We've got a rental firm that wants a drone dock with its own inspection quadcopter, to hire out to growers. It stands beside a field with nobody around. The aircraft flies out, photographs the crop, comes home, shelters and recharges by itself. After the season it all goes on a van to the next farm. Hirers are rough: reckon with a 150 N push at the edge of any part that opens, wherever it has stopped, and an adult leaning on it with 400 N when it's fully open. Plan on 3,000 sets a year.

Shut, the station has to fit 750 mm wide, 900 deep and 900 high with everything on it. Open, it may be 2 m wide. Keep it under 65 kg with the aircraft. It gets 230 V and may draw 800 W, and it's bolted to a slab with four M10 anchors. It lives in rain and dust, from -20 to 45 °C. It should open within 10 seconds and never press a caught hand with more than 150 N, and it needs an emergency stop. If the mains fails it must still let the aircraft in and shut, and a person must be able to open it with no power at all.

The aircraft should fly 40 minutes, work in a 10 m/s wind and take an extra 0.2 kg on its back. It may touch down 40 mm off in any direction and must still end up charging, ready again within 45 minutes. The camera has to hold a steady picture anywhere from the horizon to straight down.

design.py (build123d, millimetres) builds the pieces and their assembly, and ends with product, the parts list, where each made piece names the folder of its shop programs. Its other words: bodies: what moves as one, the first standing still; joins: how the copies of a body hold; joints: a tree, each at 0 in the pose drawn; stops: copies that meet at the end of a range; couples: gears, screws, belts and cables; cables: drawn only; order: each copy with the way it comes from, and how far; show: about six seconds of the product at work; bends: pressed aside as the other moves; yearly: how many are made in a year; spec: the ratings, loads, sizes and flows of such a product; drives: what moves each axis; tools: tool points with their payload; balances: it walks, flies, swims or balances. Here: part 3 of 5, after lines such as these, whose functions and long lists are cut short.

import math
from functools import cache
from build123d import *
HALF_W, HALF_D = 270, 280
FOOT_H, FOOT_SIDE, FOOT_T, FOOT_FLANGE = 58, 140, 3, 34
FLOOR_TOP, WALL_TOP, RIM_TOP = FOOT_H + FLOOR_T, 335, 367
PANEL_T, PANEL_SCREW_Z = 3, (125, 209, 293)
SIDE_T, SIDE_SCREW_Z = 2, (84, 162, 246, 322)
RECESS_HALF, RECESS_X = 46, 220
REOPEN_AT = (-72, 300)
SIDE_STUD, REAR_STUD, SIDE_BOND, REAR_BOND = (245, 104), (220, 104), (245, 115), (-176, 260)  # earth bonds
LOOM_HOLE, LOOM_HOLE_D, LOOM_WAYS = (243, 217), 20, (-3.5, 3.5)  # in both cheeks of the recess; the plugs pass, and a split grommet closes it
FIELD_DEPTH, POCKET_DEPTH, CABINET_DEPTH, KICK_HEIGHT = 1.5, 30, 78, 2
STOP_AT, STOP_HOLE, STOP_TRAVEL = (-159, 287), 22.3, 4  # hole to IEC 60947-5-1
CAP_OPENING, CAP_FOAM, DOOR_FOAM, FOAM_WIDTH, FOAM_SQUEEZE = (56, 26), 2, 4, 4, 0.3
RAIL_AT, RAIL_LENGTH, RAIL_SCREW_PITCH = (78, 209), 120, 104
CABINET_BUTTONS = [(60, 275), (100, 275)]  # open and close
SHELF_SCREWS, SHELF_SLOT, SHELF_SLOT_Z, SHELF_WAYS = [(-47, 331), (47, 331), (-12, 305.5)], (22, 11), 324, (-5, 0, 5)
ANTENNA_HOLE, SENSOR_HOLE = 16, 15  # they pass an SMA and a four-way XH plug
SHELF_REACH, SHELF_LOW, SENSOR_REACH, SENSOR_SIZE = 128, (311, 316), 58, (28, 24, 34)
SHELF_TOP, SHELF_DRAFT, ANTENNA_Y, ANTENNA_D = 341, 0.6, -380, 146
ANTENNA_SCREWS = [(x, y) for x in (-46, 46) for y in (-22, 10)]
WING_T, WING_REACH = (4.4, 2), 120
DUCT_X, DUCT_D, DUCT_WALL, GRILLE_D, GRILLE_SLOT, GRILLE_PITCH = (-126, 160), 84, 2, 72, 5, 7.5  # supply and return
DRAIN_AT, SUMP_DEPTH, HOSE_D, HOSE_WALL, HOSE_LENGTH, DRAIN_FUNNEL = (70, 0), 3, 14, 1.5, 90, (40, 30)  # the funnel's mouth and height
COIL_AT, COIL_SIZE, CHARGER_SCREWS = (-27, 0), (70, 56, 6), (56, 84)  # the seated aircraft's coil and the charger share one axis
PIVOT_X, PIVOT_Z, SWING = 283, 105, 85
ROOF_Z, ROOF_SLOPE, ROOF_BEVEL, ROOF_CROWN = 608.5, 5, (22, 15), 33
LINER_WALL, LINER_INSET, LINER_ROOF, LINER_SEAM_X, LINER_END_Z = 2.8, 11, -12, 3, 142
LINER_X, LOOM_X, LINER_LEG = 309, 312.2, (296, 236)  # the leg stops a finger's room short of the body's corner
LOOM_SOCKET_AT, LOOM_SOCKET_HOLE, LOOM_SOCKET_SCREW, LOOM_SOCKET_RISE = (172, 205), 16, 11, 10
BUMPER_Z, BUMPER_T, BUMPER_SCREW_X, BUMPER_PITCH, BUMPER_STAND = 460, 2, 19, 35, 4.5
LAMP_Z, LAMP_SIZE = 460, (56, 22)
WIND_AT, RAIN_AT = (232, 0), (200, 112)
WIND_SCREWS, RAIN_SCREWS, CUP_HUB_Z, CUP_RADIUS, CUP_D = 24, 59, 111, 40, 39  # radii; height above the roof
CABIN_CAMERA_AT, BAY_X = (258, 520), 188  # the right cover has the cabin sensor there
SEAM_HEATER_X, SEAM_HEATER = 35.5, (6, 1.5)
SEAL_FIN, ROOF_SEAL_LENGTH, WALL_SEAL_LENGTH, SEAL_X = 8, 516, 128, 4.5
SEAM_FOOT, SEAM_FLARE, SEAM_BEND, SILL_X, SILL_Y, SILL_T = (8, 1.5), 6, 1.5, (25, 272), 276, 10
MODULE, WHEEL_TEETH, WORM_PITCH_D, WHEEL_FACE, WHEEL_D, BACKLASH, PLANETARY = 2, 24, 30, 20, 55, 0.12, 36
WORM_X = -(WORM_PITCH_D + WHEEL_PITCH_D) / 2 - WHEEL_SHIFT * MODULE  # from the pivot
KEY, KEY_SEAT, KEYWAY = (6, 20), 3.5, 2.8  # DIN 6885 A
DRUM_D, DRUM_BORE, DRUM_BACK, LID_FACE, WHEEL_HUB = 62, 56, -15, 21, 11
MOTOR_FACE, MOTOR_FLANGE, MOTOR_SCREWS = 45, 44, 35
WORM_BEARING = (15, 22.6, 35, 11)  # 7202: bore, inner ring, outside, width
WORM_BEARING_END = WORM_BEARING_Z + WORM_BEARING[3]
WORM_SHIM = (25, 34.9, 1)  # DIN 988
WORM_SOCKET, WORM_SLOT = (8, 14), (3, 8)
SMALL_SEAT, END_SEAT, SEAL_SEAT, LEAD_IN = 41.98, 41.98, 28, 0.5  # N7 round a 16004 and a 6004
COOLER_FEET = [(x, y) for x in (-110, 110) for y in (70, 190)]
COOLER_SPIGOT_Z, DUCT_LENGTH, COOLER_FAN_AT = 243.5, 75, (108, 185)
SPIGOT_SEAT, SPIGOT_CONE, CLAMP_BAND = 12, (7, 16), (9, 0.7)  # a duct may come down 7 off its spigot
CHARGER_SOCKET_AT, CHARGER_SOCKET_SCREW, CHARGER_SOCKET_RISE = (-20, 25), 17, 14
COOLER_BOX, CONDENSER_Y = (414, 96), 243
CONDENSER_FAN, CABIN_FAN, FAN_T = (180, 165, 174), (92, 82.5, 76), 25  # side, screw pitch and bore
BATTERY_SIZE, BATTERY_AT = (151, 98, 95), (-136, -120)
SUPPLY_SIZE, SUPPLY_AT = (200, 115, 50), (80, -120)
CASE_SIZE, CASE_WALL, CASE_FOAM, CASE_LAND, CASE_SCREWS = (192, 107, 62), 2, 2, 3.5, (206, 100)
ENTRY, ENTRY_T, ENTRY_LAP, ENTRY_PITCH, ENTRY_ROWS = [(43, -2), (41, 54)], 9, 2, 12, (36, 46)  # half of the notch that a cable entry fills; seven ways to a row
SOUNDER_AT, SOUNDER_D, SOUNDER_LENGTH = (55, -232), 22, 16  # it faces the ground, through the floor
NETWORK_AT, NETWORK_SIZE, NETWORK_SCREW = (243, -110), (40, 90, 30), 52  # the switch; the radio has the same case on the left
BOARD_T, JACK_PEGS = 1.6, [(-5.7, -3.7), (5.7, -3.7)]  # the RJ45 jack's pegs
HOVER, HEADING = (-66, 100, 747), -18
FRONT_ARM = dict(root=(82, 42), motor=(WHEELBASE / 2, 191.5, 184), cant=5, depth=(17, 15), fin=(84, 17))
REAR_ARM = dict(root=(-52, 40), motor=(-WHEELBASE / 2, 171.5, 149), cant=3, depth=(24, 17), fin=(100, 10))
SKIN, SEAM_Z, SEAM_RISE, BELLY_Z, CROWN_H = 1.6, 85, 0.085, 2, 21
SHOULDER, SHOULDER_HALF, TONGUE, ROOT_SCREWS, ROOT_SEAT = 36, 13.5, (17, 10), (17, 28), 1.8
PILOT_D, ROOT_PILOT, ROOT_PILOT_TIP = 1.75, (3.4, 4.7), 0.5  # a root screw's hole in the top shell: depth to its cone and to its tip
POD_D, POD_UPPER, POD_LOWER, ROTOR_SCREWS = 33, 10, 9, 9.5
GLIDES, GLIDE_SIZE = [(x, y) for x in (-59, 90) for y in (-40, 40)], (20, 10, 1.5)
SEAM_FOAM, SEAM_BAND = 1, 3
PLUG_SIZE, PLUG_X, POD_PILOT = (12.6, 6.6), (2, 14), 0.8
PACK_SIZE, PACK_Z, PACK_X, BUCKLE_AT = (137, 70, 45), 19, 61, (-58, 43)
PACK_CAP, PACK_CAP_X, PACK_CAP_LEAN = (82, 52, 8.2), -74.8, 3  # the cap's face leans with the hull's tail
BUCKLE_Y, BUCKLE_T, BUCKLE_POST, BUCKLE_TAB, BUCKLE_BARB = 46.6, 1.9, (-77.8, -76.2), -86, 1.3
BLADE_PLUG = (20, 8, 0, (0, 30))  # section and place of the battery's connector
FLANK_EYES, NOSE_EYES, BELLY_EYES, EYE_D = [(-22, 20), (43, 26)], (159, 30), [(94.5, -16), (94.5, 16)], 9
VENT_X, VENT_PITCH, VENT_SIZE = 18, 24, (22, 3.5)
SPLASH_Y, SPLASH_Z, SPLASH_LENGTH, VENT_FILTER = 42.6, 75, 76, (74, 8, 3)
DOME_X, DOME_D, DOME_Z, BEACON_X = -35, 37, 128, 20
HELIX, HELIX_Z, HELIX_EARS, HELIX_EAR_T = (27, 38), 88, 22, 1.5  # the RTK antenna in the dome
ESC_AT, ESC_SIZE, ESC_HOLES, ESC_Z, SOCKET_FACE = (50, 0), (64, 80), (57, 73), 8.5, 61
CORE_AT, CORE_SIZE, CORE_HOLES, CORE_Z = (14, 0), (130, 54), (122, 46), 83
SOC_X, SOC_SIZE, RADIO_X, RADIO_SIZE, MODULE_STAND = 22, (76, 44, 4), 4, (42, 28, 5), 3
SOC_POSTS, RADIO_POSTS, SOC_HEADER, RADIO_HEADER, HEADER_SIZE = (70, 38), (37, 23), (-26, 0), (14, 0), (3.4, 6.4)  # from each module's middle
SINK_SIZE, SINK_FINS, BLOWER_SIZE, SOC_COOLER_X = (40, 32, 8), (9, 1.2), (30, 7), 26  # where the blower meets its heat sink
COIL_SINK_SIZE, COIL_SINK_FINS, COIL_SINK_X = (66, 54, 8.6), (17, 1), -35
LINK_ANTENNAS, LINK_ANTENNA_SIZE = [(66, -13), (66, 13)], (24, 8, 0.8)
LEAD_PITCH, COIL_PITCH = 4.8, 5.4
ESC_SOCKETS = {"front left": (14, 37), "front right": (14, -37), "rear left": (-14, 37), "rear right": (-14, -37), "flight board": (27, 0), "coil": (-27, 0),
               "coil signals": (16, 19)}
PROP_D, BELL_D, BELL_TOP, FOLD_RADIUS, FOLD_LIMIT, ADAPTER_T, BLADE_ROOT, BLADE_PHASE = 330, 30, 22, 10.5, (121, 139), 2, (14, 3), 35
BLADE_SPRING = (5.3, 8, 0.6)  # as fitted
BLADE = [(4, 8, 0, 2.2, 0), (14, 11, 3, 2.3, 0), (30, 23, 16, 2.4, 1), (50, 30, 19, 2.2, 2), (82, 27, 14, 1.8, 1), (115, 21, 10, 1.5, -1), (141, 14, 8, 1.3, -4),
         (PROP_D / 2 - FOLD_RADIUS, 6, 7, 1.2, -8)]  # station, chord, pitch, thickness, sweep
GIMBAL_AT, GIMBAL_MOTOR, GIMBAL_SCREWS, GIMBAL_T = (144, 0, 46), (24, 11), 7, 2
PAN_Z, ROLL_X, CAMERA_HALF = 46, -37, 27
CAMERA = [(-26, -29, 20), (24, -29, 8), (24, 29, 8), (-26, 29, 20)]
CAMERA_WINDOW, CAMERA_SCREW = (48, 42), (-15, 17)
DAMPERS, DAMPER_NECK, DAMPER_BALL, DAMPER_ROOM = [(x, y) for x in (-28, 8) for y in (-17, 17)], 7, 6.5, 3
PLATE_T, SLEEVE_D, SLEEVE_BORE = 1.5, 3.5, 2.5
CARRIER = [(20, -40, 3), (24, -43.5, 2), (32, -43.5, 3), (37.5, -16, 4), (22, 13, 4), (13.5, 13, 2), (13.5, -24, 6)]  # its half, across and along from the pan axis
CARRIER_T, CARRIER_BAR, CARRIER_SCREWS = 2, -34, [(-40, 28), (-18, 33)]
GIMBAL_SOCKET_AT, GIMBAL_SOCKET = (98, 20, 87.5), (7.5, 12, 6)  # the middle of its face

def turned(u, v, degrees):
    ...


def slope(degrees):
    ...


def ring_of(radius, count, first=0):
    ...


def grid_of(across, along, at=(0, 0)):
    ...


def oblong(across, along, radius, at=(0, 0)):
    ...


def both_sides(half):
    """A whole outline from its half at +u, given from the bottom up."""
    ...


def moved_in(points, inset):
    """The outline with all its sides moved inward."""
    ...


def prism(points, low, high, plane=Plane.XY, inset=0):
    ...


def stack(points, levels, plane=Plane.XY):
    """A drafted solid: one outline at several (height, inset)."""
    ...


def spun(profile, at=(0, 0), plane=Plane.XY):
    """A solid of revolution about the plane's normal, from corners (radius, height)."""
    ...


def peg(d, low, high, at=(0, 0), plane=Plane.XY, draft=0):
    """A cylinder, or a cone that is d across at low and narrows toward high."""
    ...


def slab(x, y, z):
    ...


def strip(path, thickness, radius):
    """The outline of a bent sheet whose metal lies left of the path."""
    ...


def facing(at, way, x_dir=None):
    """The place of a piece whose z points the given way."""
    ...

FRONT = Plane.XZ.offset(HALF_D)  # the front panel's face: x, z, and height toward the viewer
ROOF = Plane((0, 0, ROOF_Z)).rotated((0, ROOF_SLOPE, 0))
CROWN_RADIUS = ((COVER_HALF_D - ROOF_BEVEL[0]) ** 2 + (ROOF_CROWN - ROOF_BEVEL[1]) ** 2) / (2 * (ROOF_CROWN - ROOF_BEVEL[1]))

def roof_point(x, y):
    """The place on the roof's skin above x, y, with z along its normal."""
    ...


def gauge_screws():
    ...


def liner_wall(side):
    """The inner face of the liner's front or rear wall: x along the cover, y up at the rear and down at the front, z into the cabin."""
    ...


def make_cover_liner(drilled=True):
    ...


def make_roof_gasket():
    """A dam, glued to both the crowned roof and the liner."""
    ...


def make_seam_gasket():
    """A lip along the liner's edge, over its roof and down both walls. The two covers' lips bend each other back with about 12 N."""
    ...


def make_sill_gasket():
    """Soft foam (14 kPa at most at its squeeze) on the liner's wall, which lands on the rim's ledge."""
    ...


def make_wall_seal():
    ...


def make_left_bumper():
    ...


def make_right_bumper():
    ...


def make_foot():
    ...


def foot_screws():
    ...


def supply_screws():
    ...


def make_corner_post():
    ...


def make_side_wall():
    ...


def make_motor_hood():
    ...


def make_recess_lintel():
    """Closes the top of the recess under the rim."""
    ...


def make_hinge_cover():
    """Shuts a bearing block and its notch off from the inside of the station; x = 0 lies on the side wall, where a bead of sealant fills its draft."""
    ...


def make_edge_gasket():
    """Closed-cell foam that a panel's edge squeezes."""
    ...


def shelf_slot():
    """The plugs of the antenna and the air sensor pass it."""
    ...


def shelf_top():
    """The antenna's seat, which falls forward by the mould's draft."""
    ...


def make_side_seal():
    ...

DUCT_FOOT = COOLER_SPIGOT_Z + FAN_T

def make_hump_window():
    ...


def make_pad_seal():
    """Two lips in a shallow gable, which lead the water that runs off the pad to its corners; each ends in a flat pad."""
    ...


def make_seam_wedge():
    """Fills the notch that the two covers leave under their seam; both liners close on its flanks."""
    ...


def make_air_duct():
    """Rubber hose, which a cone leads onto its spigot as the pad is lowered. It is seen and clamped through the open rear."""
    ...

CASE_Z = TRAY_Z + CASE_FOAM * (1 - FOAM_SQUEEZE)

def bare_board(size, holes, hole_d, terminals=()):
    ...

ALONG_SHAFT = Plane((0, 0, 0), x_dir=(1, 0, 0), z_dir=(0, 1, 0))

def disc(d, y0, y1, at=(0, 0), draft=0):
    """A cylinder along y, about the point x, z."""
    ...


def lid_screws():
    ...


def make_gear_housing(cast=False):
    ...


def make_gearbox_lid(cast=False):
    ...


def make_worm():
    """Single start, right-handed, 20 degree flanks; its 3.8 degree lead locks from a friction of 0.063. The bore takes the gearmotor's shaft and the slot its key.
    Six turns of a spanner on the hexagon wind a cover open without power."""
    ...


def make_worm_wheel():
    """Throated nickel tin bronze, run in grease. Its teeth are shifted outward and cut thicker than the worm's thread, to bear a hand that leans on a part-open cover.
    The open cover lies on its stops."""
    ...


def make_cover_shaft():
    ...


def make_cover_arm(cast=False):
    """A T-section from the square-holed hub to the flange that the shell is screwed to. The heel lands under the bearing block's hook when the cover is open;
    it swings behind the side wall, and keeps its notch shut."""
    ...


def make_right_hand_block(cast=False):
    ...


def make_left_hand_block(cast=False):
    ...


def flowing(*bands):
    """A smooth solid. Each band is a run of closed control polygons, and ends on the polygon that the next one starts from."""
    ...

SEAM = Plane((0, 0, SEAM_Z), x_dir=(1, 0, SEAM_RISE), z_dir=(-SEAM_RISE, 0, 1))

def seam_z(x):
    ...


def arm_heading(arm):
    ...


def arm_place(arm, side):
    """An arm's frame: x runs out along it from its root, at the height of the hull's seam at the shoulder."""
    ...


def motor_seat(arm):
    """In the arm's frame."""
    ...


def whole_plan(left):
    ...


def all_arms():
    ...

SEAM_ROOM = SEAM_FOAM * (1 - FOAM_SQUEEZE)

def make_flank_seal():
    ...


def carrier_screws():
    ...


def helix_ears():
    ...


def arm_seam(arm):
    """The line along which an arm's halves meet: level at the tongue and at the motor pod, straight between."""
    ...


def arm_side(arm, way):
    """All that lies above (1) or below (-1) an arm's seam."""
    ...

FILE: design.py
def arm_body(arm, inset):
    (x0, z0), (x1, z1) = arm_seam(arm)
    rise, (root, tip), seat = (z1 - z0) / (x1 - x0), arm["depth"], motor_seat(arm)

    def ring(x, half, depth):
        w, h = half - inset, depth / 2 - inset * math.hypot(1, rise)
        return [Vector(x, y, z0 + rise * (x - x0) + z) for y, z in whole_plan([(w * 1.03, 0.3 * h), (w * 0.86, h), (-w * 0.86, h), (-w * 1.03, 0.3 * h)])]

    neck = ring(x0 + 34, 10, (2 * root + tip) / 3)
    pod = [(0, -POD_UPPER - POD_LOWER), (POD_D / 2 - 1, -POD_UPPER - POD_LOWER, 6), (POD_D / 2, -POD_UPPER), (POD_D / 2 - 0.8, 4), (0, 4)]
    pod = [(max(r, 0) * (k % 4 > 0), *rest) for k, (r, *rest) in enumerate(moved_in(pod, inset))]
    with BuildPart() as body:
        add(flowing([ring(x0 + inset - 0.1, SHOULDER_HALF, max(root, 17)), ring(x0 + 11, 10.5, root), ring(x0 + 22, 10.2, root - 0.5), neck], [neck, ring(x1, 8, tip)]))
        add(prism([(x0 - 5, -20), (x0 + inset + 0.3, -20), (x0 + inset, 0), (x0 + inset + 0.3, 20), (x0 - 5, 20)], -20, 20, Plane.XZ), mode=Mode.SUBTRACT, clean=False)  # draft
        add(Pos(seat.position) * spun(pod) - seat * slab((-30, 30), (-30, 30), (-1.4 * inset, 30)), clean=False)
        width, height = TONGUE[0] / 2, TONGUE[1] / 2
        add(prism([(-width, 0, 0), (0.6 - width, -height, 2), (width - 0.6, -height, 2), (width, 0, 0), (width - 0.6, height, 2), (0.6 - width, height, 2)],
                  11 - 2 * inset, x0 + 2 + 2 * inset, Plane.YZ, inset), clean=False)
    return body.part


def tip_screw(arm):
    """Place of the screw that joins the halves under the motor."""
    return Pos(motor_seat(arm).position) * Pos(0, 0, -POD_UPPER)


def arm_half(arm, way):
    """The halves are bonded along their whole seam into a closed tube; the plug locates them at the root, and a pilot under the motor."""
    seat, tip = motor_seat(arm), tip_screw(arm)
    (x0, z0), (x1, z1) = arm_seam(arm)
    bosses = [peg(4.6, 0, way * 6, (x, 0), draft=-1) for x in ROOT_SCREWS] + [tip * peg(4.4 if way > 0 else 7.6, 0, way * 11, draft=-1)]
    with BuildPart() as half:
        add(arm_body(arm, 0))
        add(arm_body(arm, 1.5).cut(*bosses), mode=Mode.SUBTRACT, clean=False)
        add(arm_side(arm, -way), mode=Mode.SUBTRACT, clean=False)
        add([peg(d, -7, 7, (x, 0)) for x, d in zip(ROOT_SCREWS, (PILOT_D if way > 0 else 2.5, 2.5))], mode=Mode.SUBTRACT, clean=False)
        if way > 0:
            add(tip * peg(4.2, 0.5, -POD_PILOT), clean=False)
            x, height = arm["fin"]
            top = z0 + (z1 - z0) * (x - x0) / (x1 - x0) + (2 * arm["depth"][1] + arm["depth"][0]) / 6
            add(stack(oblong(15, 3, 1.4, (x, 0)), [(-0.9, 0),
                    (height, 0.7)]).transform_geometry(Matrix([[1, 0, 0, 0], [0, 1, 0, 0], [(z1 - z0) / (x1 - x0), 0, 1, top - x * (z1 - z0) / (x1 - x0)],
                            [0, 0, 0, 1]])), clean=False)
            add([Pos((seat * Pos(*at)).position) * peg(3.6, -4, 2) for at in ring_of(ROTOR_SCREWS, 4, 45)], mode=Mode.SUBTRACT, clean=False)
            add([Pos(seat.position) * peg(5, -5, 2, (-9.5, 0)), tip * peg(PILOT_D, -1, 7)], mode=Mode.SUBTRACT, clean=False)
        else:
            add([tip * peg(5, -11, -2 - POD_PILOT, draft=1), tip * peg(2.5, -4, 1), tip * peg(4.4, -POD_PILOT, 1), tip * peg(5.1, -12, -4, (9.5, 0))], mode=Mode.SUBTRACT,
                clean=False)
    return half.part


def make_front_arm_top():
    return arm_half(FRONT_ARM, 1)


def make_front_arm_bottom():
    return arm_half(FRONT_ARM, -1)


def make_rear_arm_top():
    return arm_half(REAR_ARM, 1)


def make_rear_arm_bottom():
    return arm_half(REAR_ARM, -1)

def make_blade_adapter():
    """Sits on the motor's pilot; the blades swing on its two posts, each pressed onto it by a wave spring."""
    top = ADAPTER_T + BLADE_ROOT[1] + BLADE_SPRING[2]
    with BuildPart() as adapter:
        add(peg(BELL_D, 0, ADAPTER_T, draft=3))
        add([peg(5, 1, top, at) for at in ring_of(FOLD_RADIUS, 2)])
        add([peg(2.7, -1, top + 1, at) for at in ring_of(FOLD_RADIUS, 4)] + [peg(6.1, -1, 3)], mode=Mode.SUBTRACT)
        add([spun([(0, ADAPTER_T - 2.8), (3.3, ADAPTER_T + 0.5), (0, ADAPTER_T + 0.5)], at) for at in ring_of(FOLD_RADIUS, 2, 90)], mode=Mode.SUBTRACT)
    return adapter.part


def blade_spot(row, hand, along, off):
    """A point of a blade's section: along the chord from -1 to 1, and off the chord."""
    x, chord, pitch, _, sweep = row
    y, z = turned(along * chord / 2, off, pitch)
    return Vector(x, hand * (y + sweep), z + BLADE_ROOT[1] / 2)


def blade_section(row, hand):
    camber, thickness = (row[1] - BLADE[0][1]) * 0.035, row[3]
    at = lambda along, off: blade_spot(row, hand, along, off)
    return Wire([Edge.make_three_point_arc(at(-1, 0.4), at(0, camber + thickness / 2), at(1, 0.4)), Edge.make_line(at(1, 0.4), at(1, -0.4)),
                 Edge.make_bezier(at(1, -0.4), at(0, 2 * camber - thickness + 0.4), at(-1, -0.4)), Edge.make_line(at(-1, -0.4), at(-1, 0.4))])


def blade(hand):
    with BuildPart() as body:
        add(Solid.make_loft([blade_section(row, hand) for row in BLADE]))
        add(spun([(0, 0), (BLADE_ROOT[0] / 2 - 0.1, 0), (BLADE_ROOT[0] / 2, BLADE_ROOT[1] / 2), (BLADE_ROOT[0] / 2 - 0.1, BLADE_ROOT[1]), (0, BLADE_ROOT[1])]), clean=False)
        add(peg(5.25, -1, 4), mode=Mode.SUBTRACT, clean=False)
    return body.part


def make_anticlockwise_blade():
    return blade(1)


def make_clockwise_blade():
    return blade(-1)


def gimbal_holes(plane, low, high, first=0):
    """Three screw holes and the cable's hole for a gimbal motor."""
    return [peg(2.2, low, high, at, plane) for at in ring_of(GIMBAL_SCREWS, 3, first)] + [peg(5, low, high, plane=plane)]


def make_damping_plate():
    with BuildPart() as plate:
        add(prism(oblong(50, 46, 5, (-10, 0)), 0, PLATE_T))
        add(gimbal_holes(Plane.XY, -1, 3) + [peg(DAMPER_NECK, -1, 3, at) for at in DAMPERS], mode=Mode.SUBTRACT)
    return plate.part


def make_gimbal_carrier(threads=True):
    """The whole gimbal is built and wired on this fork, which is screwed into the shut fuselage from below."""
    side = [(along, across, radius) for across, along, radius in [(CARRIER[0][0], CARRIER_BAR, 3), *CARRIER[1:]]]
    with BuildPart() as carrier:
        add(prism([*((x, -y, r) for x, y, r in side), *reversed(side)], 0, CARRIER_T))
        add([peg(2.5, -1, 3, (x - GIMBAL_AT[0], y)) for x, y in carrier_screws()] + [peg(2, -1, 3, at) for at in DAMPERS] * threads, mode=Mode.SUBTRACT)
    return carrier.part


def make_damper_sleeve():
    """The damper's screw tightens on this, not on the rubber."""
    with BuildPart() as sleeve:
        with BuildSketch():
            Circle(SLEEVE_D / 2)
            Circle(SLEEVE_BORE / 2, mode=Mode.SUBTRACT)
        extrude(amount=DAMPER_BALL + PLATE_T + DAMPER_ROOM)
    return sleeve.part


def make_pan_arm():
    back = ROLL_X - GIMBAL_MOTOR[1] - GIMBAL_T
    with BuildPart() as arm:
        add(prism(strip([(10, PAN_Z), (back + 21, PAN_Z), (back, PAN_Z - 21), (back, -10)], GIMBAL_T, 4), -10, 10, Plane.XZ))
        fillet([e for e in arm.edges().filter_by(Axis.Z) if e.center().X > 9] + [e for e in arm.edges().filter_by(Axis.X) if e.center().Z < -9], 9)
        add(gimbal_holes(Plane.XY, PAN_Z - 3, PAN_Z + 1) + gimbal_holes(Plane.YZ, back - 1, back + 3, -90), mode=Mode.SUBTRACT)
    return arm.part


def make_roll_yoke(thread=True):
    right, left = -CAMERA_HALF - GIMBAL_MOTOR[1] - GIMBAL_T, CAMERA_HALF + 1 + GIMBAL_T
    with BuildPart() as yoke:
        add(prism(strip([(11, left), (ROLL_X, left), (ROLL_X, right), (11, right)], GIMBAL_T, 4), -11, 11))
        fillet([e for e in yoke.edges().filter_by(Axis.Y) if e.center().X > 10], 10)
        add(gimbal_holes(Plane.YZ, ROLL_X - 1, ROLL_X + 3, -90) + gimbal_holes(Plane.XZ, -right - 3, -right + 1)
            + [peg(3, -left - 1, -left + 3, plane=Plane.XZ)] * thread, mode=Mode.SUBTRACT)
    return yoke.part


def camera_body(inset):
    return stack(CAMERA, [(-inset, inset - 0.03 * inset), (CAMERA_HALF - 6 - inset / 2, inset + 0.6), (CAMERA_HALF - 2 - inset * 0.8, inset + 2.2),
                          (CAMERA_HALF - inset, inset * 0.7 + 5.5)])


def camera_window():
    height, width = CAMERA_WINDOW
    return prism(both_sides([(height / 2 + 0.3, -1, 0), (height / 2, width / 2, 8)]), 17, 30, Plane.YZ)


def make_camera_shell():
    """Two of these close on the camera module; the hub takes the tilt motor or the bearing opposite it."""
    well, post = CAMERA_SCREW, (CAMERA_SCREW[0], -CAMERA_SCREW[1])
    with BuildPart() as shell:
        add(camera_body(0))
        add(camera_body(SKIN), mode=Mode.SUBTRACT)
        add([peg(7.4, 0, CAMERA_HALF - 1, well, draft=-0.7), peg(3.9, 0, CAMERA_HALF - 1, post, draft=-0.7), peg(9.6, CAMERA_HALF - 3, CAMERA_HALF - 1)])
        add([peg(5.4, CAMERA_HALF + 1, 2, well, draft=0.7), peg(2.5, -1, 3, well), peg(PILOT_D, -1, 7, post), peg(7.04, 20, 28)], mode=Mode.SUBTRACT)
        add([peg(2.2, 24, 28, at) for at in ring_of(GIMBAL_SCREWS, 3)], mode=Mode.SUBTRACT)
        add(camera_window(), mode=Mode.SUBTRACT)
    return shell.part


def make_speed_controller():
    leads = [((x + k * LEAD_PITCH, y), 1.6) for x, y in list(ESC_SOCKETS.values())[:4] for k in (-1, 0, 1)]
    leads += [((ESC_SOCKETS["coil"][0], side * COIL_PITCH / 2), 1.75) for side in (-1, 1)]
    return bare_board(ESC_SIZE, grid_of(*ESC_HOLES), 2.4, leads + [((SOCKET_FACE + 5 - ESC_AT[0], side * 3.6), 4.5) for side in (-1, 1)])


def make_flight_board():
    return bare_board(CORE_SIZE, grid_of(*CORE_HOLES), 2.4)


def fin_section(size, fins):
    (_, width, height), (count, fin) = size, fins
    pitch, points = (width - fin) / (count - 1), [(-width / 2, 0, 0), (width / 2, 0, 0)]
    for k in range(count):
        u = width / 2 - k * pitch
        points += [(u, 2, 0.5)] * (k > 0) + [(u, height, 0.4), (u - fin, height, 0.4)] + [(u - fin, 2, 0.5)] * (k < count - 1)
    return points


def finned(size, fins):
    with BuildPart() as sink:
        add(prism(fin_section(size, fins), -size[0] / 2, size[0] / 2, Plane.YZ))
    return sink.part


def make_heat_sink():
    return finned(SINK_SIZE, SINK_FINS)


def make_coil_sink():
    """16000 mm2 in 0.85 l/s of the dock's 12 C air pass 0.6 W/K, so the receiver's 15 W warm it to 37 C.."""
    return finned(COIL_SINK_SIZE, COIL_SINK_FINS)


# Bought parts

HEADS = {"ISO4762": {2: (3.8, 2), 3: (5.5, 3), 4: (7, 4), 6: (10, 6)}, "ISO7380": {2.5: (4.7, 1.4), 3: (5.7, 1.65), 4: (7.6, 2.2), 6: (10.5, 3.3)},
         "ISO7045": {2: (4, 1.6), 3: (5.6, 2.4)},
         "ISO10642": {2.5: (5.6, 1.55)}, "TAPPING": {2.2: (4.2, 1.83), 2.9: (5.5, 2.41), 3.5: (6.6, 2.9), 4.2: (8, 3.49), 4.8: (9.1, 3.98)}}


def screw(standard, d, length):
    across, high = HEADS[standard][d]
    r, tip = across / 2, 0.8 * d if standard == "TAPPING" else 0.12 * d
    head = {"ISO4762": [(d / 2, 0), (r, 0), (r, 0.9 * high), (0.9 * r, high), (0, high)], "ISO7380": [(d / 2, 0), (r, 0), (0.9 * r, 0.4 * high), (0.42 * r, high), (0, high)],
            "ISO10642": [(d / 2, -high), (r, 0), (0, 0)]}.get(standard, [(d / 2, 0), (r, 0), (r, 0.5 * high), (0.62 * r, high), (0, high)])
    with BuildPart() as body:
        add(spun([(0, -length), (0.1 * d if standard == "TAPPING" else 0.38 * d, -length), (d / 2, tip - length), *head]))
        add(prism(ring_of(0.34 * d, 6), head[-1][1] - 0.55 * high, head[-1][1] + 1), mode=Mode.SUBTRACT)
    return body.part


def ring(bore, outside, low, high):
    return spun([(bore / 2, low), (outside / 2, low), (outside / 2, high), (bore / 2, high)])


def dowel(d, length):
    return spun([(0, 0), (0.4 * d, 0), (d / 2, 0.1 * d), (d / 2, length - 0.1 * d), (0.4 * d, length), (0, length)])


def nut(d, flats, height):
    return prism(ring_of(flats / math.sqrt(3), 6), 0, height) - peg(d, -1, height + 1)


def bearing(bore, inner, outside, width):
    """Inner ring, and outer ring with its balls and seals."""
    r, edge = inner / 2 + 0.3, outside / 2 - (outside - bore) / 7
    return ring(bore, inner, 0, width), spun([(r, 0.3), (edge, 0.3), (edge, 0), (outside / 2, 0), (outside / 2, width), (edge, width), (edge, width - 0.3), (r, width - 0.3)])


def unit(solids, holes=()):
    with BuildPart() as body:
        add(list(solids))
        if holes:
            add(list(holes), mode=Mode.SUBTRACT)
    return body.part


def make_key():
    return prism(oblong(*KEY, KEY[0] / 2), 0, KEY[0], Plane.YZ)


def make_earth_lug():
    return unit([prism(oblong(10, 24, 4.9, (0, -7)), 0, 1.5)], [peg(4.3, -1, 2)])


def grommet(bore, hole, wall):
    half = [(hole / 2, wall / 2), (hole / 2 + 1.3, wall / 2), (hole / 2 + 0.5, wall / 2 + 2), (bore / 2, wall / 2 + 2)]
    return spun([*((r, -z) for r, z in reversed(half)), *half])


def split_grommet(hole, wall, ways):
    """Opens to take leads that have their plugs on; a skin shuts a way that is not used."""
    return unit([prism(hole, -wall / 2, wall / 2), *(stack(hole, [(side * wall / 2, -1.3), (side * (wall / 2 + 2), -0.5)]) for side in (-1, 1))],
                [peg(d, -9, 9, at) for at, d in ways])


def make_grommet():
    """It is 0.4 larger than its hole, which presses the split shut."""
    d = LOOM_HOLE_D + 0.4
    return split_grommet(oblong(d, d, d / 2), SIDE_T, [((u, 0), 5) for u in LOOM_WAYS])


def make_shelf_grommet():
    return split_grommet(shelf_slot(), PANEL_T, [((u, SHELF_SLOT_Z), 3) for u in SHELF_WAYS])


def make_cable_entry():
    """A split rubber block with a groove for the case's wall; x = 0 is the wall's middle."""
    edge = lambda more: both_sides([(ENTRY[0][0] + more, 0), (ENTRY[1][0] + more, ENTRY[1][1] + more)])
    cheeks = [prism(edge(ENTRY_LAP), side * (CASE_WALL / 2 + 0.55), side * ENTRY_T / 2, Plane.YZ) for side in (-1, 1)]
    return unit([prism(edge(0.1), -2, 2, Plane.YZ), *cheeks], [peg(5, -9, 9, (k * ENTRY_PITCH, z), Plane.YZ) for k in range(-3, 4) for z in ENTRY_ROWS])


def hose_clamp(d):
    """A band, drawn as tightened into its hose, with its screw's housing toward +y."""
    (width, thickness), r = CLAMP_BAND, d / 2 - 0.15
    return unit([ring(2 * r, 2 * (r + thickness), 0, width), slab((-5, 5), (r + 0.2, r + 8), (0, width)), peg(7, 4, 11, (r + 4.4, width / 2), Plane.YZ)])


def round_plug(d, thread_d, length):
    """A straight plug whose coupling nut screws onto its socket's nose."""
    return spun([(thread_d / 2, 1), (d / 2, 1), (d / 2, 14), (d / 2 - 1, 15), (d / 2 - 1, length - 10), (4, length), (0, length), (0, 10), (thread_d / 2, 10)])


def make_loom_socket():
    """An elbow socket on the cover's loom; its boss passes the liner, and its nose points along -x, at the pivot."""
    body = [prism(oblong(16, 2 * LOOM_SOCKET_SCREW + 8, 3), 0, 4), prism(oblong(16, 16, 2), 3, LOOM_SOCKET_RISE + 8), peg(LOOM_SOCKET_HOLE - 0.2, -8.5, 1),
            peg(12, -18, -7, (0, LOOM_SOCKET_RISE), Plane.YZ)]
    return unit(body, [peg(3, -1, 5, (0, side * LOOM_SOCKET_SCREW)) for side in (-1, 1)])


def charger_socket_screws():
    return [(CHARGER_SOCKET_AT[0] + side * CHARGER_SOCKET_SCREW, CHARGER_SOCKET_AT[1]) for side in (-1, 1)]


def make_charger_socket():
    """Its nose points at the rear panel."""
    body = [prism(oblong(2 * CHARGER_SOCKET_SCREW + 10, 20, 4), 0, 3), prism(oblong(24, 20, 2), 2, CHARGER_SOCKET_RISE + 12), disc(18, 9, 20, (0, CHARGER_SOCKET_RISE))]
    return unit(body, [peg(4.5, -1, 4, (side * CHARGER_SOCKET_SCREW, 0)) for side in (-1, 1)])


def make_cover_button():
    return spun([(0, -20), (5.3, -20), (5.3, -10), (6, -10), (6, 0), (8, 0), (7, 2), (0, 2.5)])


def make_sounder():
    """z = 0 is the back of its bezel; the mouth leads to a sealed diaphragm."""
    r = SOUNDER_D / 2
    return spun([(0, -1), (4, -1), (4, -4), (r + 2, -4), (r + 3, -3), (r + 3, 0), (r, 0), (r, SOUNDER_LENGTH), (0, SOUNDER_LENGTH)])


def make_shaft_seal():
    return spun([(10, 1), (10, 2), (12.5, 3), (12.5, 4), (14.1, 4), (14.1, 0), (11, 0)])


def make_gearmotor():
    """Its spigot bears on the upper worm bearing's outer ring through a pack of shims. The gap is gauged on each gearbox, and the pack
    made up from 0.6 to 1.6 in steps of 0.05, so that the worm has 0 to 0.05 of end play: 1 mm at the cover's seam."""
    end, r = WORM_BEARING_END + WORM_SHIM[2] - MOTOR_FACE, WORM_BEARING[2] / 2 - 0.02
    body = spun([(14.7, end), (r - LEAD_IN, end), (r, end + LEAD_IN), (r, 0), (21, 0), (21, 44), (20, 44), (20, 46), (21, 46), (21, 80), (19, 82), (0, 82), (0, 8), (6.1, 8),
                 (6.1, 0), (14.7, 0)])
    return unit([body, prism(oblong(MOTOR_FLANGE, MOTOR_FLANGE, 4), 0, 6) - peg(12.2, -1, 7), slab((-6, 6), (-25, -18), (58, 76))],
                [peg(4.5, -1, 7, at) for at in grid_of(MOTOR_SCREWS, MOTOR_SCREWS)])


def make_gearmotor_shaft():
    return unit([peg(12, -1.5, 7.8), peg(WORM_SOCKET[0] - 0.02, -13, 0), slab((-1.49, 1.49), (0, 5.2), (-9.7, -1))])


def make_encoder_head():
    ears = lid_screws()[:2]
    body = [(*turned(19, 0, 70), 2), (*turned(40.5, 0, 57), 4), (*turned(43, 0, 95), 20), (*turned(40.5, 0, 133), 4), (*turned(19, 0, 120), 2), (*turned(16.7, 0, 95), 0)]
    return unit([prism(body, -LID_FACE - 9, -LID_FACE - 3, Plane.XZ)], [disc(4.5, 20, 35, at) for at in ears] + [disc(33, 20, 35)])


def duct_spigot(low):
    """From a face at this height up into a duct. A cone leads the hose on, and stretches it by 1 %."""
    r, seat, (lead, rise) = DUCT_D / 2 - DUCT_WALL + 0.3, DUCT_FOOT + SPIGOT_SEAT, SPIGOT_CONE
    return spun([(r - 2.3, low - 1), (r, low - 1), (r, seat), (r - lead - 0.3, seat + rise), (r - lead - 1.8, seat + rise), (r - 2.3, seat)])


def make_cooling_unit():
    """Compressor, condenser, evaporator and heater on one base, brazed and charged. The evaporator's box is the drip tray, and drains through the floor."""
    base, (fan_x, fan_z), (length, width), top = FLOOR_TOP + 6, COOLER_FAN_AT, COOLER_BOX, COOLER_SPIGOT_Z
    (mouth, height), throat = DRAIN_FUNNEL, HOSE_D / 2 + 0.5
    funnel = [(0, top - 1), (throat + 1.5, top - 1), (throat + 1.5, top + 10), (mouth / 2 + 1.5, top + height), (mouth / 2, top + height), (throat, top + 10), (throat, top), (0, top)]
    solids = [slab((-203, 203), (-width / 2, CONDENSER_Y), (base - 2, base)), prism(oblong(length, width, 4), base - 1, top), Pos(DUCT_X[1], 0) * duct_spigot(top)]
    solids += [peg(22, FLOOR_TOP, base - 1, at) for at in COOLER_FEET] + [slab((fan_x - 95, fan_x + 95), (205, CONDENSER_Y), (base - 1, fan_z + 105))]
    solids += [spun([(0, base - 1, 0), (46, base - 1, 0), (46, 225, 24), (0, 225, 0)], (-110, 130)),
               spun([(0, base - 1, 0), (17, base - 1, 0), (17, 205, 8), (0, 205, 0)], (-175, 130))]
    solids += [disc(10, 40, 100, (-92, 170)), disc(10, 40, 120, (-175, 150)), peg(8, -80, 30, (130, 180), Plane.YZ), disc(8, 126.5, 210, (26, 180.5)),
               disc(6, 40, 210, (170, 85)), slab((-20, 60), (44, 75), (130, 210))]
    solids += [spun(funnel, DRAIN_AT), peg(10, FOOT_H - 3, base, DRAIN_AT)]
    holes = [peg(6.6, 50, 80, at) for at in COOLER_FEET] + [peg(GRILLE_D, top - 60, top + 1, (x, 0)) for x in DUCT_X]
    holes += [peg(7, 50, 100, DRAIN_AT), peg(HOSE_D - 2, top - 20, top + 1, DRAIN_AT), prism(oblong(length - 16, width - 16, 2), base + 8, top - 14)]
    holes += [slab((fan_x - 95 + 10 * k, fan_x - 90 + 10 * k), (204, CONDENSER_Y + 1), (fan_z - 62, fan_z + 62)) for k in range(4, 16)]
    holes += [disc(4, CONDENSER_Y - 12, CONDENSER_Y + 1, at) for at in condenser_screws()] + [peg(4, top - 10, top + 1, at) for at in cabin_fan_screws() + charger_socket_screws()]
    return unit(solids, holes)


def condenser_screws():
    return grid_of(CONDENSER_FAN[1], CONDENSER_FAN[1], COOLER_FAN_AT)[::3]


def cabin_fan_screws():
    return grid_of(CABIN_FAN[1], CABIN_FAN[1], (DUCT_X[0], 0))[::3]


def fan(side, screws, bore, more=()):
    frame = prism(oblong(side, side, 5), 0, FAN_T) - peg(bore, -1, FAN_T + 1)
    blades = [Rot(0, 0, 72 * k) * Pos(0, 0, 12) * Rot(35, 0, 0) * slab((bore / 6, bore / 2 - 4), (-bore / 12, bore / 12), (-0.6, 0.6)) for k in range(5)]
    return unit([frame, peg(bore / 2.5, 0, 22), slab((-bore / 2 - 1, bore / 2 + 1), (-2, 2), (0, 2)), *blades, *more],
                [peg(4.5, -1, FAN_T + 1, at) for at in grid_of(screws, screws)])


def make_backup_battery():
    length, width, height = BATTERY_SIZE
    return unit([stack(oblong(length, width, 4), [(0, 0), (height - 2, 0), (height, 2)])]
                + [slab((length / 2 - 22, length / 2 - 12), (y - 3, y + 3), (height - 1, height + 6)) for y in (-28, 28)])


def cased(size, ears, base, pockets=()):
    """A module in a metal case on a flanged base."""
    return unit([prism(oblong(*size[:2], 2), 0.1, size[2]), prism(oblong(*base, 3), 0, 1.5)], [peg(4.5, -1, 3, at) for at in ears] + [peg(12, -1, 3, at) for at in pockets])


def make_power_supply():
    local = lambda spots: [(x - SUPPLY_AT[0], y - SUPPLY_AT[1]) for x, y in spots]
    return cased(SUPPLY_SIZE, local(supply_screws()), (SUPPLY_SIZE[0] - 100, SUPPLY_SIZE[1] + 24), local(at for at in foot_screws() if math.dist(at, SUPPLY_AT) < 90))


def make_network_case():
    return cased(NETWORK_SIZE, [(0, side * NETWORK_SCREW) for side in (-1, 1)], (30, 2 * NETWORK_SCREW + 12))


def make_charger():
    """Potted litz coil and ferrite on its inverter; z = 0 is the face of its ears."""
    return unit([prism(oblong(COIL_SIZE[0] + 10, COIL_SIZE[1] + 14, 16), -1, 9), prism(oblong(120, 74, 8, (10, 0)), -16, 0),
                 prism(oblong(CHARGER_SCREWS[0] + 14, CHARGER_SCREWS[1] + 12, 6), -3, 0)], [peg(4, -4, 1, at) for at in grid_of(*CHARGER_SCREWS)])


def make_stop_guard():
    guard = stack(oblong(48, 68, 22), [(0, 0), (30, 1)]) - peg(50, 8, 31) - slab((-30, 30), (-14, 14), (12, 31))
    return unit([guard, peg(22, -14, 14)], [peg(12.1, -6, 15)])


def make_stop_button():
    return spun([(0, -6 + STOP_TRAVEL, 0), (6, -6 + STOP_TRAVEL, 0), (6, 14 + STOP_TRAVEL, 0), (19, 14 + STOP_TRAVEL, 0), (19, 31, 3), (0, 33, 0)])


def make_stop_contacts():
    return unit([prism(oblong(30, 40, 3), -42, 0)], [peg(22, -12, 1)])


def make_socket():
    return spun([(0, -22), (10, -22), (10, 0), (13, 0), (13, 3), (9, 3), (9, 11), (0, 11)])


def plug(d, drop):
    """An elbow plug with a coupling ring and a cable gland."""
    gland = spun([(0, 8, 0), (d / 2, 8, 4), (d / 2, -drop + 22, 0), (d / 2 - 1.5, -drop + 21, 0), (d / 2 - 1.5, -drop + 17, 0), (d / 2 - 0.5, -drop + 16, 0),
                  (d / 2 - 0.5, -drop, 4), (0, -drop, 0)], (0, -21), ALONG_SHAFT)
    return unit([peg(23, 3, 15), peg(d - 2, 14, 20), gland, stack(oblong(8, 18, 3), [(24, 0), (23 + d / 2, 0.5)])], [peg(18, 2, 11)])


def make_din_rail():
    """Top hat to IEC 60715, 35 x 7.5."""
    path = [(-17.5, 6.5), (-13.5, 6.5), (-13.5, 0), (13.5, 0), (13.5, 6.5), (17.5, 6.5)]
    return unit([prism(strip(path, 1, 0.5), -RAIL_LENGTH / 2, RAIL_LENGTH / 2, Plane.YZ)], [peg(5, -1, 2, (side * RAIL_SCREW_PITCH / 2, 0)) for side in (-1, 1)])


def rail_device(width, lever=None):
    """Hooks over the rail's flanges; z = 0 is the rail's foot."""
    section = both_sides([(17.6, 7.5), (17.6, 6.4), (17.1, 6.4), (17.6, 4), (19, 4), (19, 7.5), (41, 7.5), (41, 48), (22.5, 48), (22.5, 63)])
    body = prism(section, -width / 2, width / 2, Plane.YZ)
    return unit([body, slab((2 - width / 2, width / 2 - 2), lever, (60, 69))]) if lever else unit([body], [slab((-width, width), (-50, 50), (48, 70))])


def make_rtk_antenna():
    """A seam runs round the radome, and six pockets in its rim take the screws that shut it."""
    r = ANTENNA_D / 2
    body = spun([(0, 0, 0), (r - 4, 0, 0), (r - 4, 5, 0), (r, 5, 0), (r - 1, 14, 0), (r - 3, 14, 0), (r - 5, 24, 4), (0, 26, 0)])
    pockets = [peg(8, 15, 27, at) for at in ring_of(r - 6, 6, 45)]
    return unit([body], [peg(3, -1, 7, at) for at in ANTENNA_SCREWS] + [ring(2 * r - 2, 2 * r + 2, 7, 7.6), *pockets])


def make_air_sensor():
    across, along, height = SENSOR_SIZE
    return unit([stack(oblong(across, along, 4), [(0, 0), (height - 3, 0.6), (height, 2.5)]), peg(SENSOR_HOLE - 0.1, -3, 1)], [peg(9, -along, 3 - along / 2, (0, height / 2), Plane.XZ)])


def gauge_holes(at):
    """A gauge's four screws, in its own frame."""
    return [roof_point(*at).inverse() * place for place in gauge_screws() if (place.position - roof_point(*at).position).length < (WIND_SCREWS if at == WIND_AT else RAIN_SCREWS) + 2]


def on_roof(solids, at, details):
    """A gauge's base, hollowed to the roof's crown."""
    crown = peg(2 * CROWN_RADIUS, -90, 90, (0, -CROWN_RADIUS), Plane.YZ) & slab((-80, 80), (-80, 80), (-9, 1))
    return unit(solids, [crown, *(place * peg(4, -1, 7.5) for place in gauge_holes(at)), *details])


def sunk_screw(at, top):
    """What is cut from a face to show a screw's head in its well."""
    return Pos(*at, top) * (peg(7, -1.2, 3) - (peg(5.5, -2, -0.2) - prism(ring_of(1.3, 6), -1.1, 0)))


MAST = Rot(0, -ROOF_SLOPE, 0)


def make_wind_gauge():
    mast = spun([(0, 4), (18, 4), (17.5, 88), (21, 89), (21, 100), (18, 101), (17, CUP_HUB_Z - 1), (4.1, CUP_HUB_Z - 1), (4.1, 95), (0, 95)])
    ribs = [Rot(0, 0, 90 * k) * prism([(10, 5), (29, 5), (29, 10), (17, 24), (10, 24)], -1.5, 1.5, Plane.XZ) for k in range(4)]
    lens = MAST * peg(9, 10, 19.5, (6, 82), Plane.XZ)
    details = [MAST * ring(41, 44, 92, 92.6), *(sunk_screw(at, 9) for at in ring_of(WIND_SCREWS, 4, 45))]
    return on_roof([spun([(0, -2), (30, -2), (30, 7), (28, 9), (0, 9)]), MAST * mast, *ribs, lens], WIND_AT, details)


def make_wind_cups():
    r = CUP_D / 2
    cup = Solid.make_sphere(r, angle1=0) - Solid.make_sphere(r - 1.2)
    arms = [Rot(0, 0, 120 * k - 90) * part for k in range(3)
            for part in (Pos(CUP_RADIUS, 0, 18) * Rot(90, 0, 0) * cup, Pos(0, -1.5, 18) * peg(4, 0, CUP_RADIUS - r + 0.9, plane=Plane.YZ))]
    return unit([spun([(0, -15), (4, -15), (4, 0), (13, 0), (12, 16), (3, 32), (0, 33)]), *arms])


def make_rain_gauge():
    return on_roof([spun([(0, -3), (67, -3), (66, 7), (62, 9), (0, 9)])], RAIN_AT, [sunk_screw(at, 9) for at in ring_of(RAIN_SCREWS - 1.5, 6)])


def make_rain_plate():
    return spun([(0, 9, 0), (52, 9, 0), (52, 15, 3), (28, 22, 90), (0, 24, 0)])


def make_status_lamp():
    return unit([stack(oblong(*LAMP_SIZE, 5), [(0, 0), (2.5, 1.5)]), peg(9.9, -7, 1)])


def lens(d, length):
    """A barrel with a domed window at z = 0."""
    return spun([(0, -length, 0), (d / 2, -length, 0), (d / 2, 0, 0.4), (d / 4, d / 9, d / 2), (0, d / 8, 0)])


def make_rotor_stator():
    teeth = [Rot(0, 0, 30 * k) * prism(both_sides([(1.3, 4), (1.3, 11.5), (2.7, 11.7), (2.7, 12.7)]), 6, 17) for k in range(12)]
    return unit([peg(28, 0, 4), peg(12, 3, 18.5), *teeth], [peg(4.1, 1, 19)] + [peg(3, -1, 5, at) for at in ring_of(ROTOR_SCREWS, 4, 45)])


def make_rotor_bell():
    bell = spun([(0, 1.5), (2, 1.5), (2, 19), (13.3, 19), (13.3, 4.5), (BELL_D / 2, 4.5), (BELL_D / 2, BELL_TOP - 1), (BELL_D / 2 - 1, BELL_TOP), (3, BELL_TOP),
                 (3, BELL_TOP + 1.8), (0, BELL_TOP + 1.8)])
    return unit([bell], [peg(2.5, 18, 23, at) for at in ring_of(FOLD_RADIUS, 4)] + [peg(5, 18, 23, at) for at in ring_of(9.5, 4, 45)])


def make_gimbal_stator():
    return unit([peg(GIMBAL_MOTOR[0], 0, 5.3), peg(8, 5, 9)], [peg(5, -1, 12)] + [peg(2, -1, 4.2, at) for at in ring_of(GIMBAL_SCREWS, 3)])


def make_gimbal_rotor():
    d, length = GIMBAL_MOTOR
    return unit([peg(d, 5.6, length)], [peg(5, 0, 12), peg(8.1, 0, 9.1)] + [peg(2, length - 4.2, 12, at) for at in ring_of(GIMBAL_SCREWS, 3)])


def make_camera_module():
    """Wide, tele and multispectral cameras behind one face; the groove takes the shells' wall."""
    height, width = CAMERA_WINDOW
    block = lambda w, h, r, x0, x1: prism(oblong(w, h, r), x0, x1, Plane.YZ)
    lenses = [peg(17, 27, 30.5, (-10, 13), Plane.YZ), peg(11, 27, 30, (11, 14), Plane.YZ), prism(oblong(22, 24, 5, (9, -8)), 27, 30.5, Plane.YZ),
              prism(oblong(13, 24, 4, (-12, -9)), 27, 29.5, Plane.YZ)]
    return unit([block(34, 26, 3, -10, 0), block(36, 42, 4, -6, 21), block(width + 1.6, height - 12, 3, 19.5, 21), block(width - 0.3, height - 0.3, 8.5, 21, 25),
                 stack(oblong(width + 5, height + 4, 10), [(24.2, 0), (28, 1.5)], Plane.YZ), *lenses])


def pack_cap():
    """The face of the battery's cap that looks at the hull."""
    return Plane((PACK_CAP_X, 0, PACK_Z + PACK_SIZE[2] / 2), x_dir=(0, 1, 0), z_dir=(1, 0, slope(PACK_CAP_LEAN)))


def make_flight_battery():
    """Each buckle rocks on a thin post: 13 N on its ribbed tab lift the barb 1.1, so one hand pinches both and draws the pack out. The cap carries the power button."""
    (length, width, height), (x, z), (back, front) = PACK_SIZE, BUCKLE_AT, BUCKLE_POST
    face, catch, outside = pack_cap(), x - 2.4, BUCKLE_Y + BUCKLE_T
    solids = [stack(oblong(width, height, 4, (0, PACK_Z + height / 2)), [(PACK_X - length - 2, 0), (PACK_X - 3, 0), (PACK_X, 1.5)], Plane.YZ),
              stack(oblong(*PACK_CAP[:2], 7), [(0, 0), (-3.5, 0), (-PACK_CAP[2], 2)], face), peg(9, -3, -PACK_CAP[2] - 0.8, (0, 14), face, 10)]
    solids += [stack(oblong(44, 1.6, 0.7, (0, v)), [(-3, 0), (-PACK_CAP[2] - 0.8, 0)], face) for v in (-14, -10, -6)]
    for side in (-1, 1):
        along = lambda points, half: prism([(u, side * v) for u, v in points][::side], z - half, z + half)
        plate = [(BUCKLE_TAB, z - 7, 3), (back, z - 13, 4), (x - 6, z - 13, 4), (x + 4, z - 2, 3), (x + 4, z + 6, 3), (BUCKLE_TAB, z + 6, 3)]
        solids += [prism(plate, -side * BUCKLE_Y, -side * outside, Plane.XZ), along([(back, 39), (front, 39), (front, outside), (back, outside)], 5.5),
                   along([(catch, BUCKLE_Y - BUCKLE_BARB), (catch + 4.4, BUCKLE_Y), (catch + 4.4, outside), (catch, outside)], 5)]
        solids += [along([(u, outside - 1), (u + 1, outside - 1), (u + 1, outside + 0.5), (u, outside + 0.5)], 4.5) for u in (BUCKLE_TAB + 1 + 2 * k for k in range(3))]
    return unit(solids, [stack(oblong(*BLADE_PLUG), [(PACK_X - 6.5, -0.3), (PACK_X - 1, -0.3), (PACK_X + 1, -2)], Plane.YZ)])


def make_battery_socket():
    return unit([slab((SOCKET_FACE, SOCKET_FACE + 10), (-13, 13), (ESC_Z + BOARD_T, 38)),
                 stack(oblong(*BLADE_PLUG), [(SOCKET_FACE - 6, 1), (SOCKET_FACE - 4.5, 0), (SOCKET_FACE + 1, 0)], Plane.YZ)])


def make_aircraft_antenna():
    """A helix on three ears, with a coaxial lead."""
    ears = [Rot(0, 0, 90 * k) * prism(oblong(HELIX_EARS + 3, 6, 2.9, ((HELIX_EARS + 3) / 2, 0)), 0, HELIX_EAR_T) for k in (1, 2, 3)]
    return unit([peg(HELIX[0], 0, HELIX[1], draft=1), *ears], [peg(2.5, -1, 2, (x - DOME_X, y)) for x, y in helix_ears()])


def gimbal_tongue(play):
    """What the gimbal's plug puts into its socket, with a barb on each side."""
    half = [(3.5, -5), (4.4, -3), (4, -3), (4, 0.5)]
    return prism([(v, -u) for u, v in both_sides(half)], -1.5 - play, 1.5 + play, inset=-play)


def make_gimbal_socket():
    """x = 0 is its face; its flange is bonded to the baffle."""
    length, width, height = GIMBAL_SOCKET
    return unit([prism(oblong(width, height, 0.5), -length, 0, Plane.YZ), prism(oblong(width + 3, height + 3, 1), -1.4, 0, Plane.YZ)], [gimbal_tongue(0.05)])


def make_gimbal_plug():
    return unit([prism(oblong(GIMBAL_SOCKET[1] - 1, GIMBAL_SOCKET[2] - 1, 1), 0, 9, Plane.YZ), gimbal_tongue(0)])

def make_damper():
    """A hollow ball of 1.5 N/mm under the plate; its foot grips the sleeve and its neck is free of it. Four of them tune the gimbal to 27 Hz."""
    neck, low, top, grip = DAMPER_NECK / 2, -DAMPER_BALL, PLATE_T + 1, SLEEVE_D / 2 - 0.05
    outer = [(neck, low, 0), (neck + 1.8, low / 2 - 0.4, 3), (neck, -0.8, 0), (neck + 1, -0.8, 0), (neck + 1, 0, 0), (neck, 0, 0), (neck, PLATE_T, 0), (neck + 1, PLATE_T, 0),
             (neck + 1, top, 0)]
    inner = [(neck - 0.7, top, 0), (neck - 0.7, -1, 0), (neck + 1, low / 2 - 0.4, 2.3), (neck - 0.4, low + 0.7, 0), (grip + 0.7, low + 0.7, 0),
             (grip + 0.7, low + 2, 0), (grip, low + 2, 0), (grip, low, 0)]
    return spun(outer + inner)


def make_glide():
    length, width, thickness = GLIDE_SIZE
    return stack(oblong(length, width, 3), [(0, 0.6), (0.6, 0), (thickness, 0)])


def plug_in_module(size, posts, header):
    """A shielded module that stands off its board on a header and four soldered posts."""
    return unit([prism(oblong(*size[:2], 2), MODULE_STAND, MODULE_STAND + size[2]), prism(oblong(*HEADER_SIZE, 0, header), 0, MODULE_STAND + 1),
                 *(peg(3, 0, MODULE_STAND + 1, at) for at in grid_of(*posts))])


def make_arm_plug():
    return unit([prism(oblong(*PLUG_SIZE, 1.2), *PLUG_X, Plane.YZ), prism(oblong(PLUG_SIZE[0], TONGUE[1] - 3, 1.2), 9, PLUG_X[1], Plane.YZ)])


def make_cable_bush():
    return spun([(1.8, -2), (2.3, -2), (2.52, -1.4), (2.52, 0), (3.5, 0), (3.5, 0.5), (1.8, 0.5)])


def make_charging_coil():
    """Litz coil, ferrite and charge controller, potted under an aluminium lid."""
    return prism(oblong(*COIL_SIZE[:2], 12), 0, COIL_SIZE[2])


def make_blower():
    r, height = BLOWER_SIZE[0] / 2, BLOWER_SIZE[1]
    return unit([peg(2 * r, 0, height), slab((-r, 0), (-r, r), (0, height))], [ring(9, 22, 2, height + 1), slab((-r - 1, -8), (2 - r, r - 2), (1.5, height - 1.5))])


# Places

FLIP = Rot(180, 0, 0)
SIDES = [Location(), Rot(0, 0, 180)]  # right, left
DRIVES = [side * Pos(PIVOT_X, 0, PIVOT_Z) for side in SIDES]
SHAFTS = [drive * Rot(0, SWING, 0) for drive in DRIVES]
COVERS = RIGHT, LEFT = [shaft * Pos(-PIVOT_X, 0, -PIVOT_Z) for shaft in SHAFTS]
KEYED = facing((0, 0, 0), (0, 1, 0), (0, 0, 1))
WORMS = [drive * Pos(WORM_X, 0, 0) * Rot(0, 0, (SWING + 90) * -WHEEL_TEETH) for drive in DRIVES]  # turned into mesh
PANEL = FRONT.location
REAR = SIDES[1] * PANEL * Pos(0, 0, -PANEL_T)  # the rear panel's inner face
STUDS = [*(side * facing((SIDE_STUD[0], RECESS_HALF + SIDE_T, SIDE_STUD[1]), (0, 1, 0), (-1, 0, 0)) for side in SIDES), REAR * Pos(*REAR_STUD) * Rot(0, 180, 0)]
ON_FLOOR = Pos(0, 0, FLOOR_TOP)
CUPS = RIGHT * roof_point(*WIND_AT) * MAST * Pos(0, 0, CUP_HUB_Z)
AIRCRAFT = Location(HOVER, (0, 0, HEADING))
ARMS = [AIRCRAFT * arm_place(arm, side) for arm, side in all_arms()]  # front left, front right, rear left, rear right
MOTORS = [place * motor_seat(arm) for place, (arm, _) in zip(ARMS, all_arms())]
ROTORS = [motor * Rot(0, 0, BLADE_PHASE - side * arm_heading(arm)) for motor, (arm, side) in zip(MOTORS, all_arms())]
SPINS = [-1, 1, 1, -1]
BLADES = [[rotor * Rot(0, 0, turn) * Pos(FOLD_RADIUS, 0, BELL_TOP + ADAPTER_T) for turn in (0, 180)] for rotor in ROTORS]
TIPS = [place * tip_screw(arm) for place, (arm, _) in zip(ARMS, all_arms())]
GIMBAL = AIRCRAFT * Pos(GIMBAL_AT)
GIMBAL_MOTORS = [GIMBAL * facing(*way) for way in (((0, 0, PAN_Z + GIMBAL_MOTOR[1]), (0, 0, -1), (1, 0, 0)),
        ((ROLL_X - GIMBAL_MOTOR[1], 0, 0), (1, 0, 0), (0, 0, -1)), ((0, -CAMERA_HALF - GIMBAL_MOTOR[1], 0), (0, 1, 0), (1, 0, 0)))]
CAMERA_SHELLS = [GIMBAL * facing((0, 0, 0), (0, side, 0), (1, 0, 0)) for side in (-1, 1)]
SOC = AIRCRAFT * Pos(SOC_X, 0, CORE_Z + BOARD_T)
SOC_COOLER = AIRCRAFT * Pos(SOC_COOLER_X, 0, CORE_Z + BOARD_T + MODULE_STAND + SOC_SIZE[2])
COIL_LID = BELLY_Z + SKIN + COIL_SIZE[2]
SEAM_SEALS = AIRCRAFT * SEAM.location * Pos(0, 0, SEAM_ROOM - SEAM_FOAM)
VENT_FILTERS = [AIRCRAFT * facing((VENT_X, side * (SPLASH_Y + 0.5), seam_z(VENT_X) + SEAM_ROOM - SEAM_FOAM - VENT_FILTER[1] / 2 - 0.02), (0, side, 0), SEAM.x_dir) for side in (1, -1)]
LOOM_SOCKETS = [cover * facing((LINER_X - LINER_WALL, *LOOM_SOCKET_AT), (-1, 0, 0), (0, 0, 1)) for cover in COVERS]
LOOM_PLUGS = [socket * facing((-8, 0, LOOM_SOCKET_RISE), (-1, 0, 0)) for socket in LOOM_SOCKETS]
CHARGER_SOCKET = Pos(*CHARGER_SOCKET_AT, COOLER_SPIGOT_Z)
CHARGER_PLUG = CHARGER_SOCKET * facing((0, 10, CHARGER_SOCKET_RISE), (0, 1, 0))
IN_BAY = facing((BAY_X - LINER_WALL, -CABIN_CAMERA_AT[0], CABIN_CAMERA_AT[1]), (-1, 0, 0))
SEAM_HEATER_PLACE = LEFT * ROOF.location * Pos(SEAM_HEATER_X, 0, LINER_ROOF)
ENTRIES = [Pos(*SUPPLY_AT, CASE_Z) * side * Pos((CASE_SIZE[0] - CASE_WALL) / 2 - 0.5, 0, 0) for side in SIDES]
UNDER_CROWN = [AIRCRAFT * facing((x, y, seam_z(x) + CROWN_H - SKIN), (SEAM_RISE, 0, -1), (1, 0, SEAM_RISE)) for x, y in LINK_ANTENNAS]
BUTTONS = [(side * facing((HALF_W, *REOPEN_AT), (1, 0, 0)), SIDE_T) for side in SIDES] + [(PANEL * Pos(*at, -CABINET_DEPTH), PANEL_T) for at in CABINET_BUTTONS]


def along_y(y, way=1, at=(0, 0)):
    return facing((at[0], y, at[1]), (0, way, 0), (1, 0, 0))


def wall_seal_place(side):
    wall = liner_wall(side)
    return facing(wall.from_local_coords((SEAL_X, side * (BUMPER_Z + BUMPER_PITCH), -LINER_WALL)), wall.x_dir.cross(-wall.z_dir), wall.x_dir)


def sill_place(side):
    return Pos(0, side * SILL_Y, RIM_TOP + SILL_T * ((side < 0) - FOAM_SQUEEZE)) * Rot(180 * (side < 0), 0, 0)


def antenna_screw(x, y):
    reach = y - ANTENNA_Y - HALF_D
    return PANEL * shelf_top() * Pos(x, y, -WING_T[0] + (WING_T[0] - WING_T[1]) * reach / WING_REACH - 0.03) * FLIP


if __name__ == "__main__":
    foot, post, side_wall, hood, side_seal = make_foot(), make_corner_post(), make_side_wall(), make_motor_hood(), make_side_seal()
    window, pad_seal, wedge, duct = make_hump_window(), make_pad_seal(), make_seam_wedge(), make_air_duct()
    housing, lid, worm, wheel, shaft, cover_arm = make_gear_housing(), make_gearbox_lid(), make_worm(), make_worm_wheel(), make_cover_shaft(), make_cover_arm()
    right_block, left_block, gearmotor, gearmotor_shaft, encoder = make_right_hand_block(), make_left_hand_block(), make_gearmotor(), make_gearmotor_shaft(), make_encoder_head()
    b7202, b16004, b6004, b683 = bearing(*WORM_BEARING), bearing(20, 27, 42, 8), bearing(20, 27, 42, 12), bearing(3, 4.3, 7, 3)
    liner, gasket, wall_seal, left_bumper, right_bumper, lamp = make_cover_liner(), make_roof_gasket(), make_wall_seal(), make_left_bumper(), make_right_bumper(), make_status_lamp()
    front_top, front_bottom, rear_top, rear_bottom = make_front_arm_top(), make_front_arm_bottom(), make_rear_arm_top(), make_rear_arm_bottom()
    stator, bell, adapter, blades = make_rotor_stator(), make_rotor_bell(), make_blade_adapter(), {1: make_anticlockwise_blade(), -1: make_clockwise_blade()}
    gimbal_stator, gimbal_rotor, camera_shell, damper, eye = make_gimbal_stator(), make_gimbal_rotor(), make_camera_shell(), make_damper(), lens(EYE_D, 6)
    key, lug, sleeve, seam_gasket, sill_gasket = make_key(), make_earth_lug(), make_damper_sleeve(), make_seam_gasket(), make_sill_gasket()
    socket, network_plug, bush, screw = make_socket(), plug(18, 40), make_cable_bush(), cache(screw)
    lintel, hinge_cover, button, network_case = make_recess_lintel(), make_hinge_cover(), make_cover_button(), make_network_case()
    glide, arm_plug, flank_seal, edge_gasket, recess_grommet = make_glide(), make_arm_plug(), make_flank_seal(), make_edge_gasket(), make_grommet()
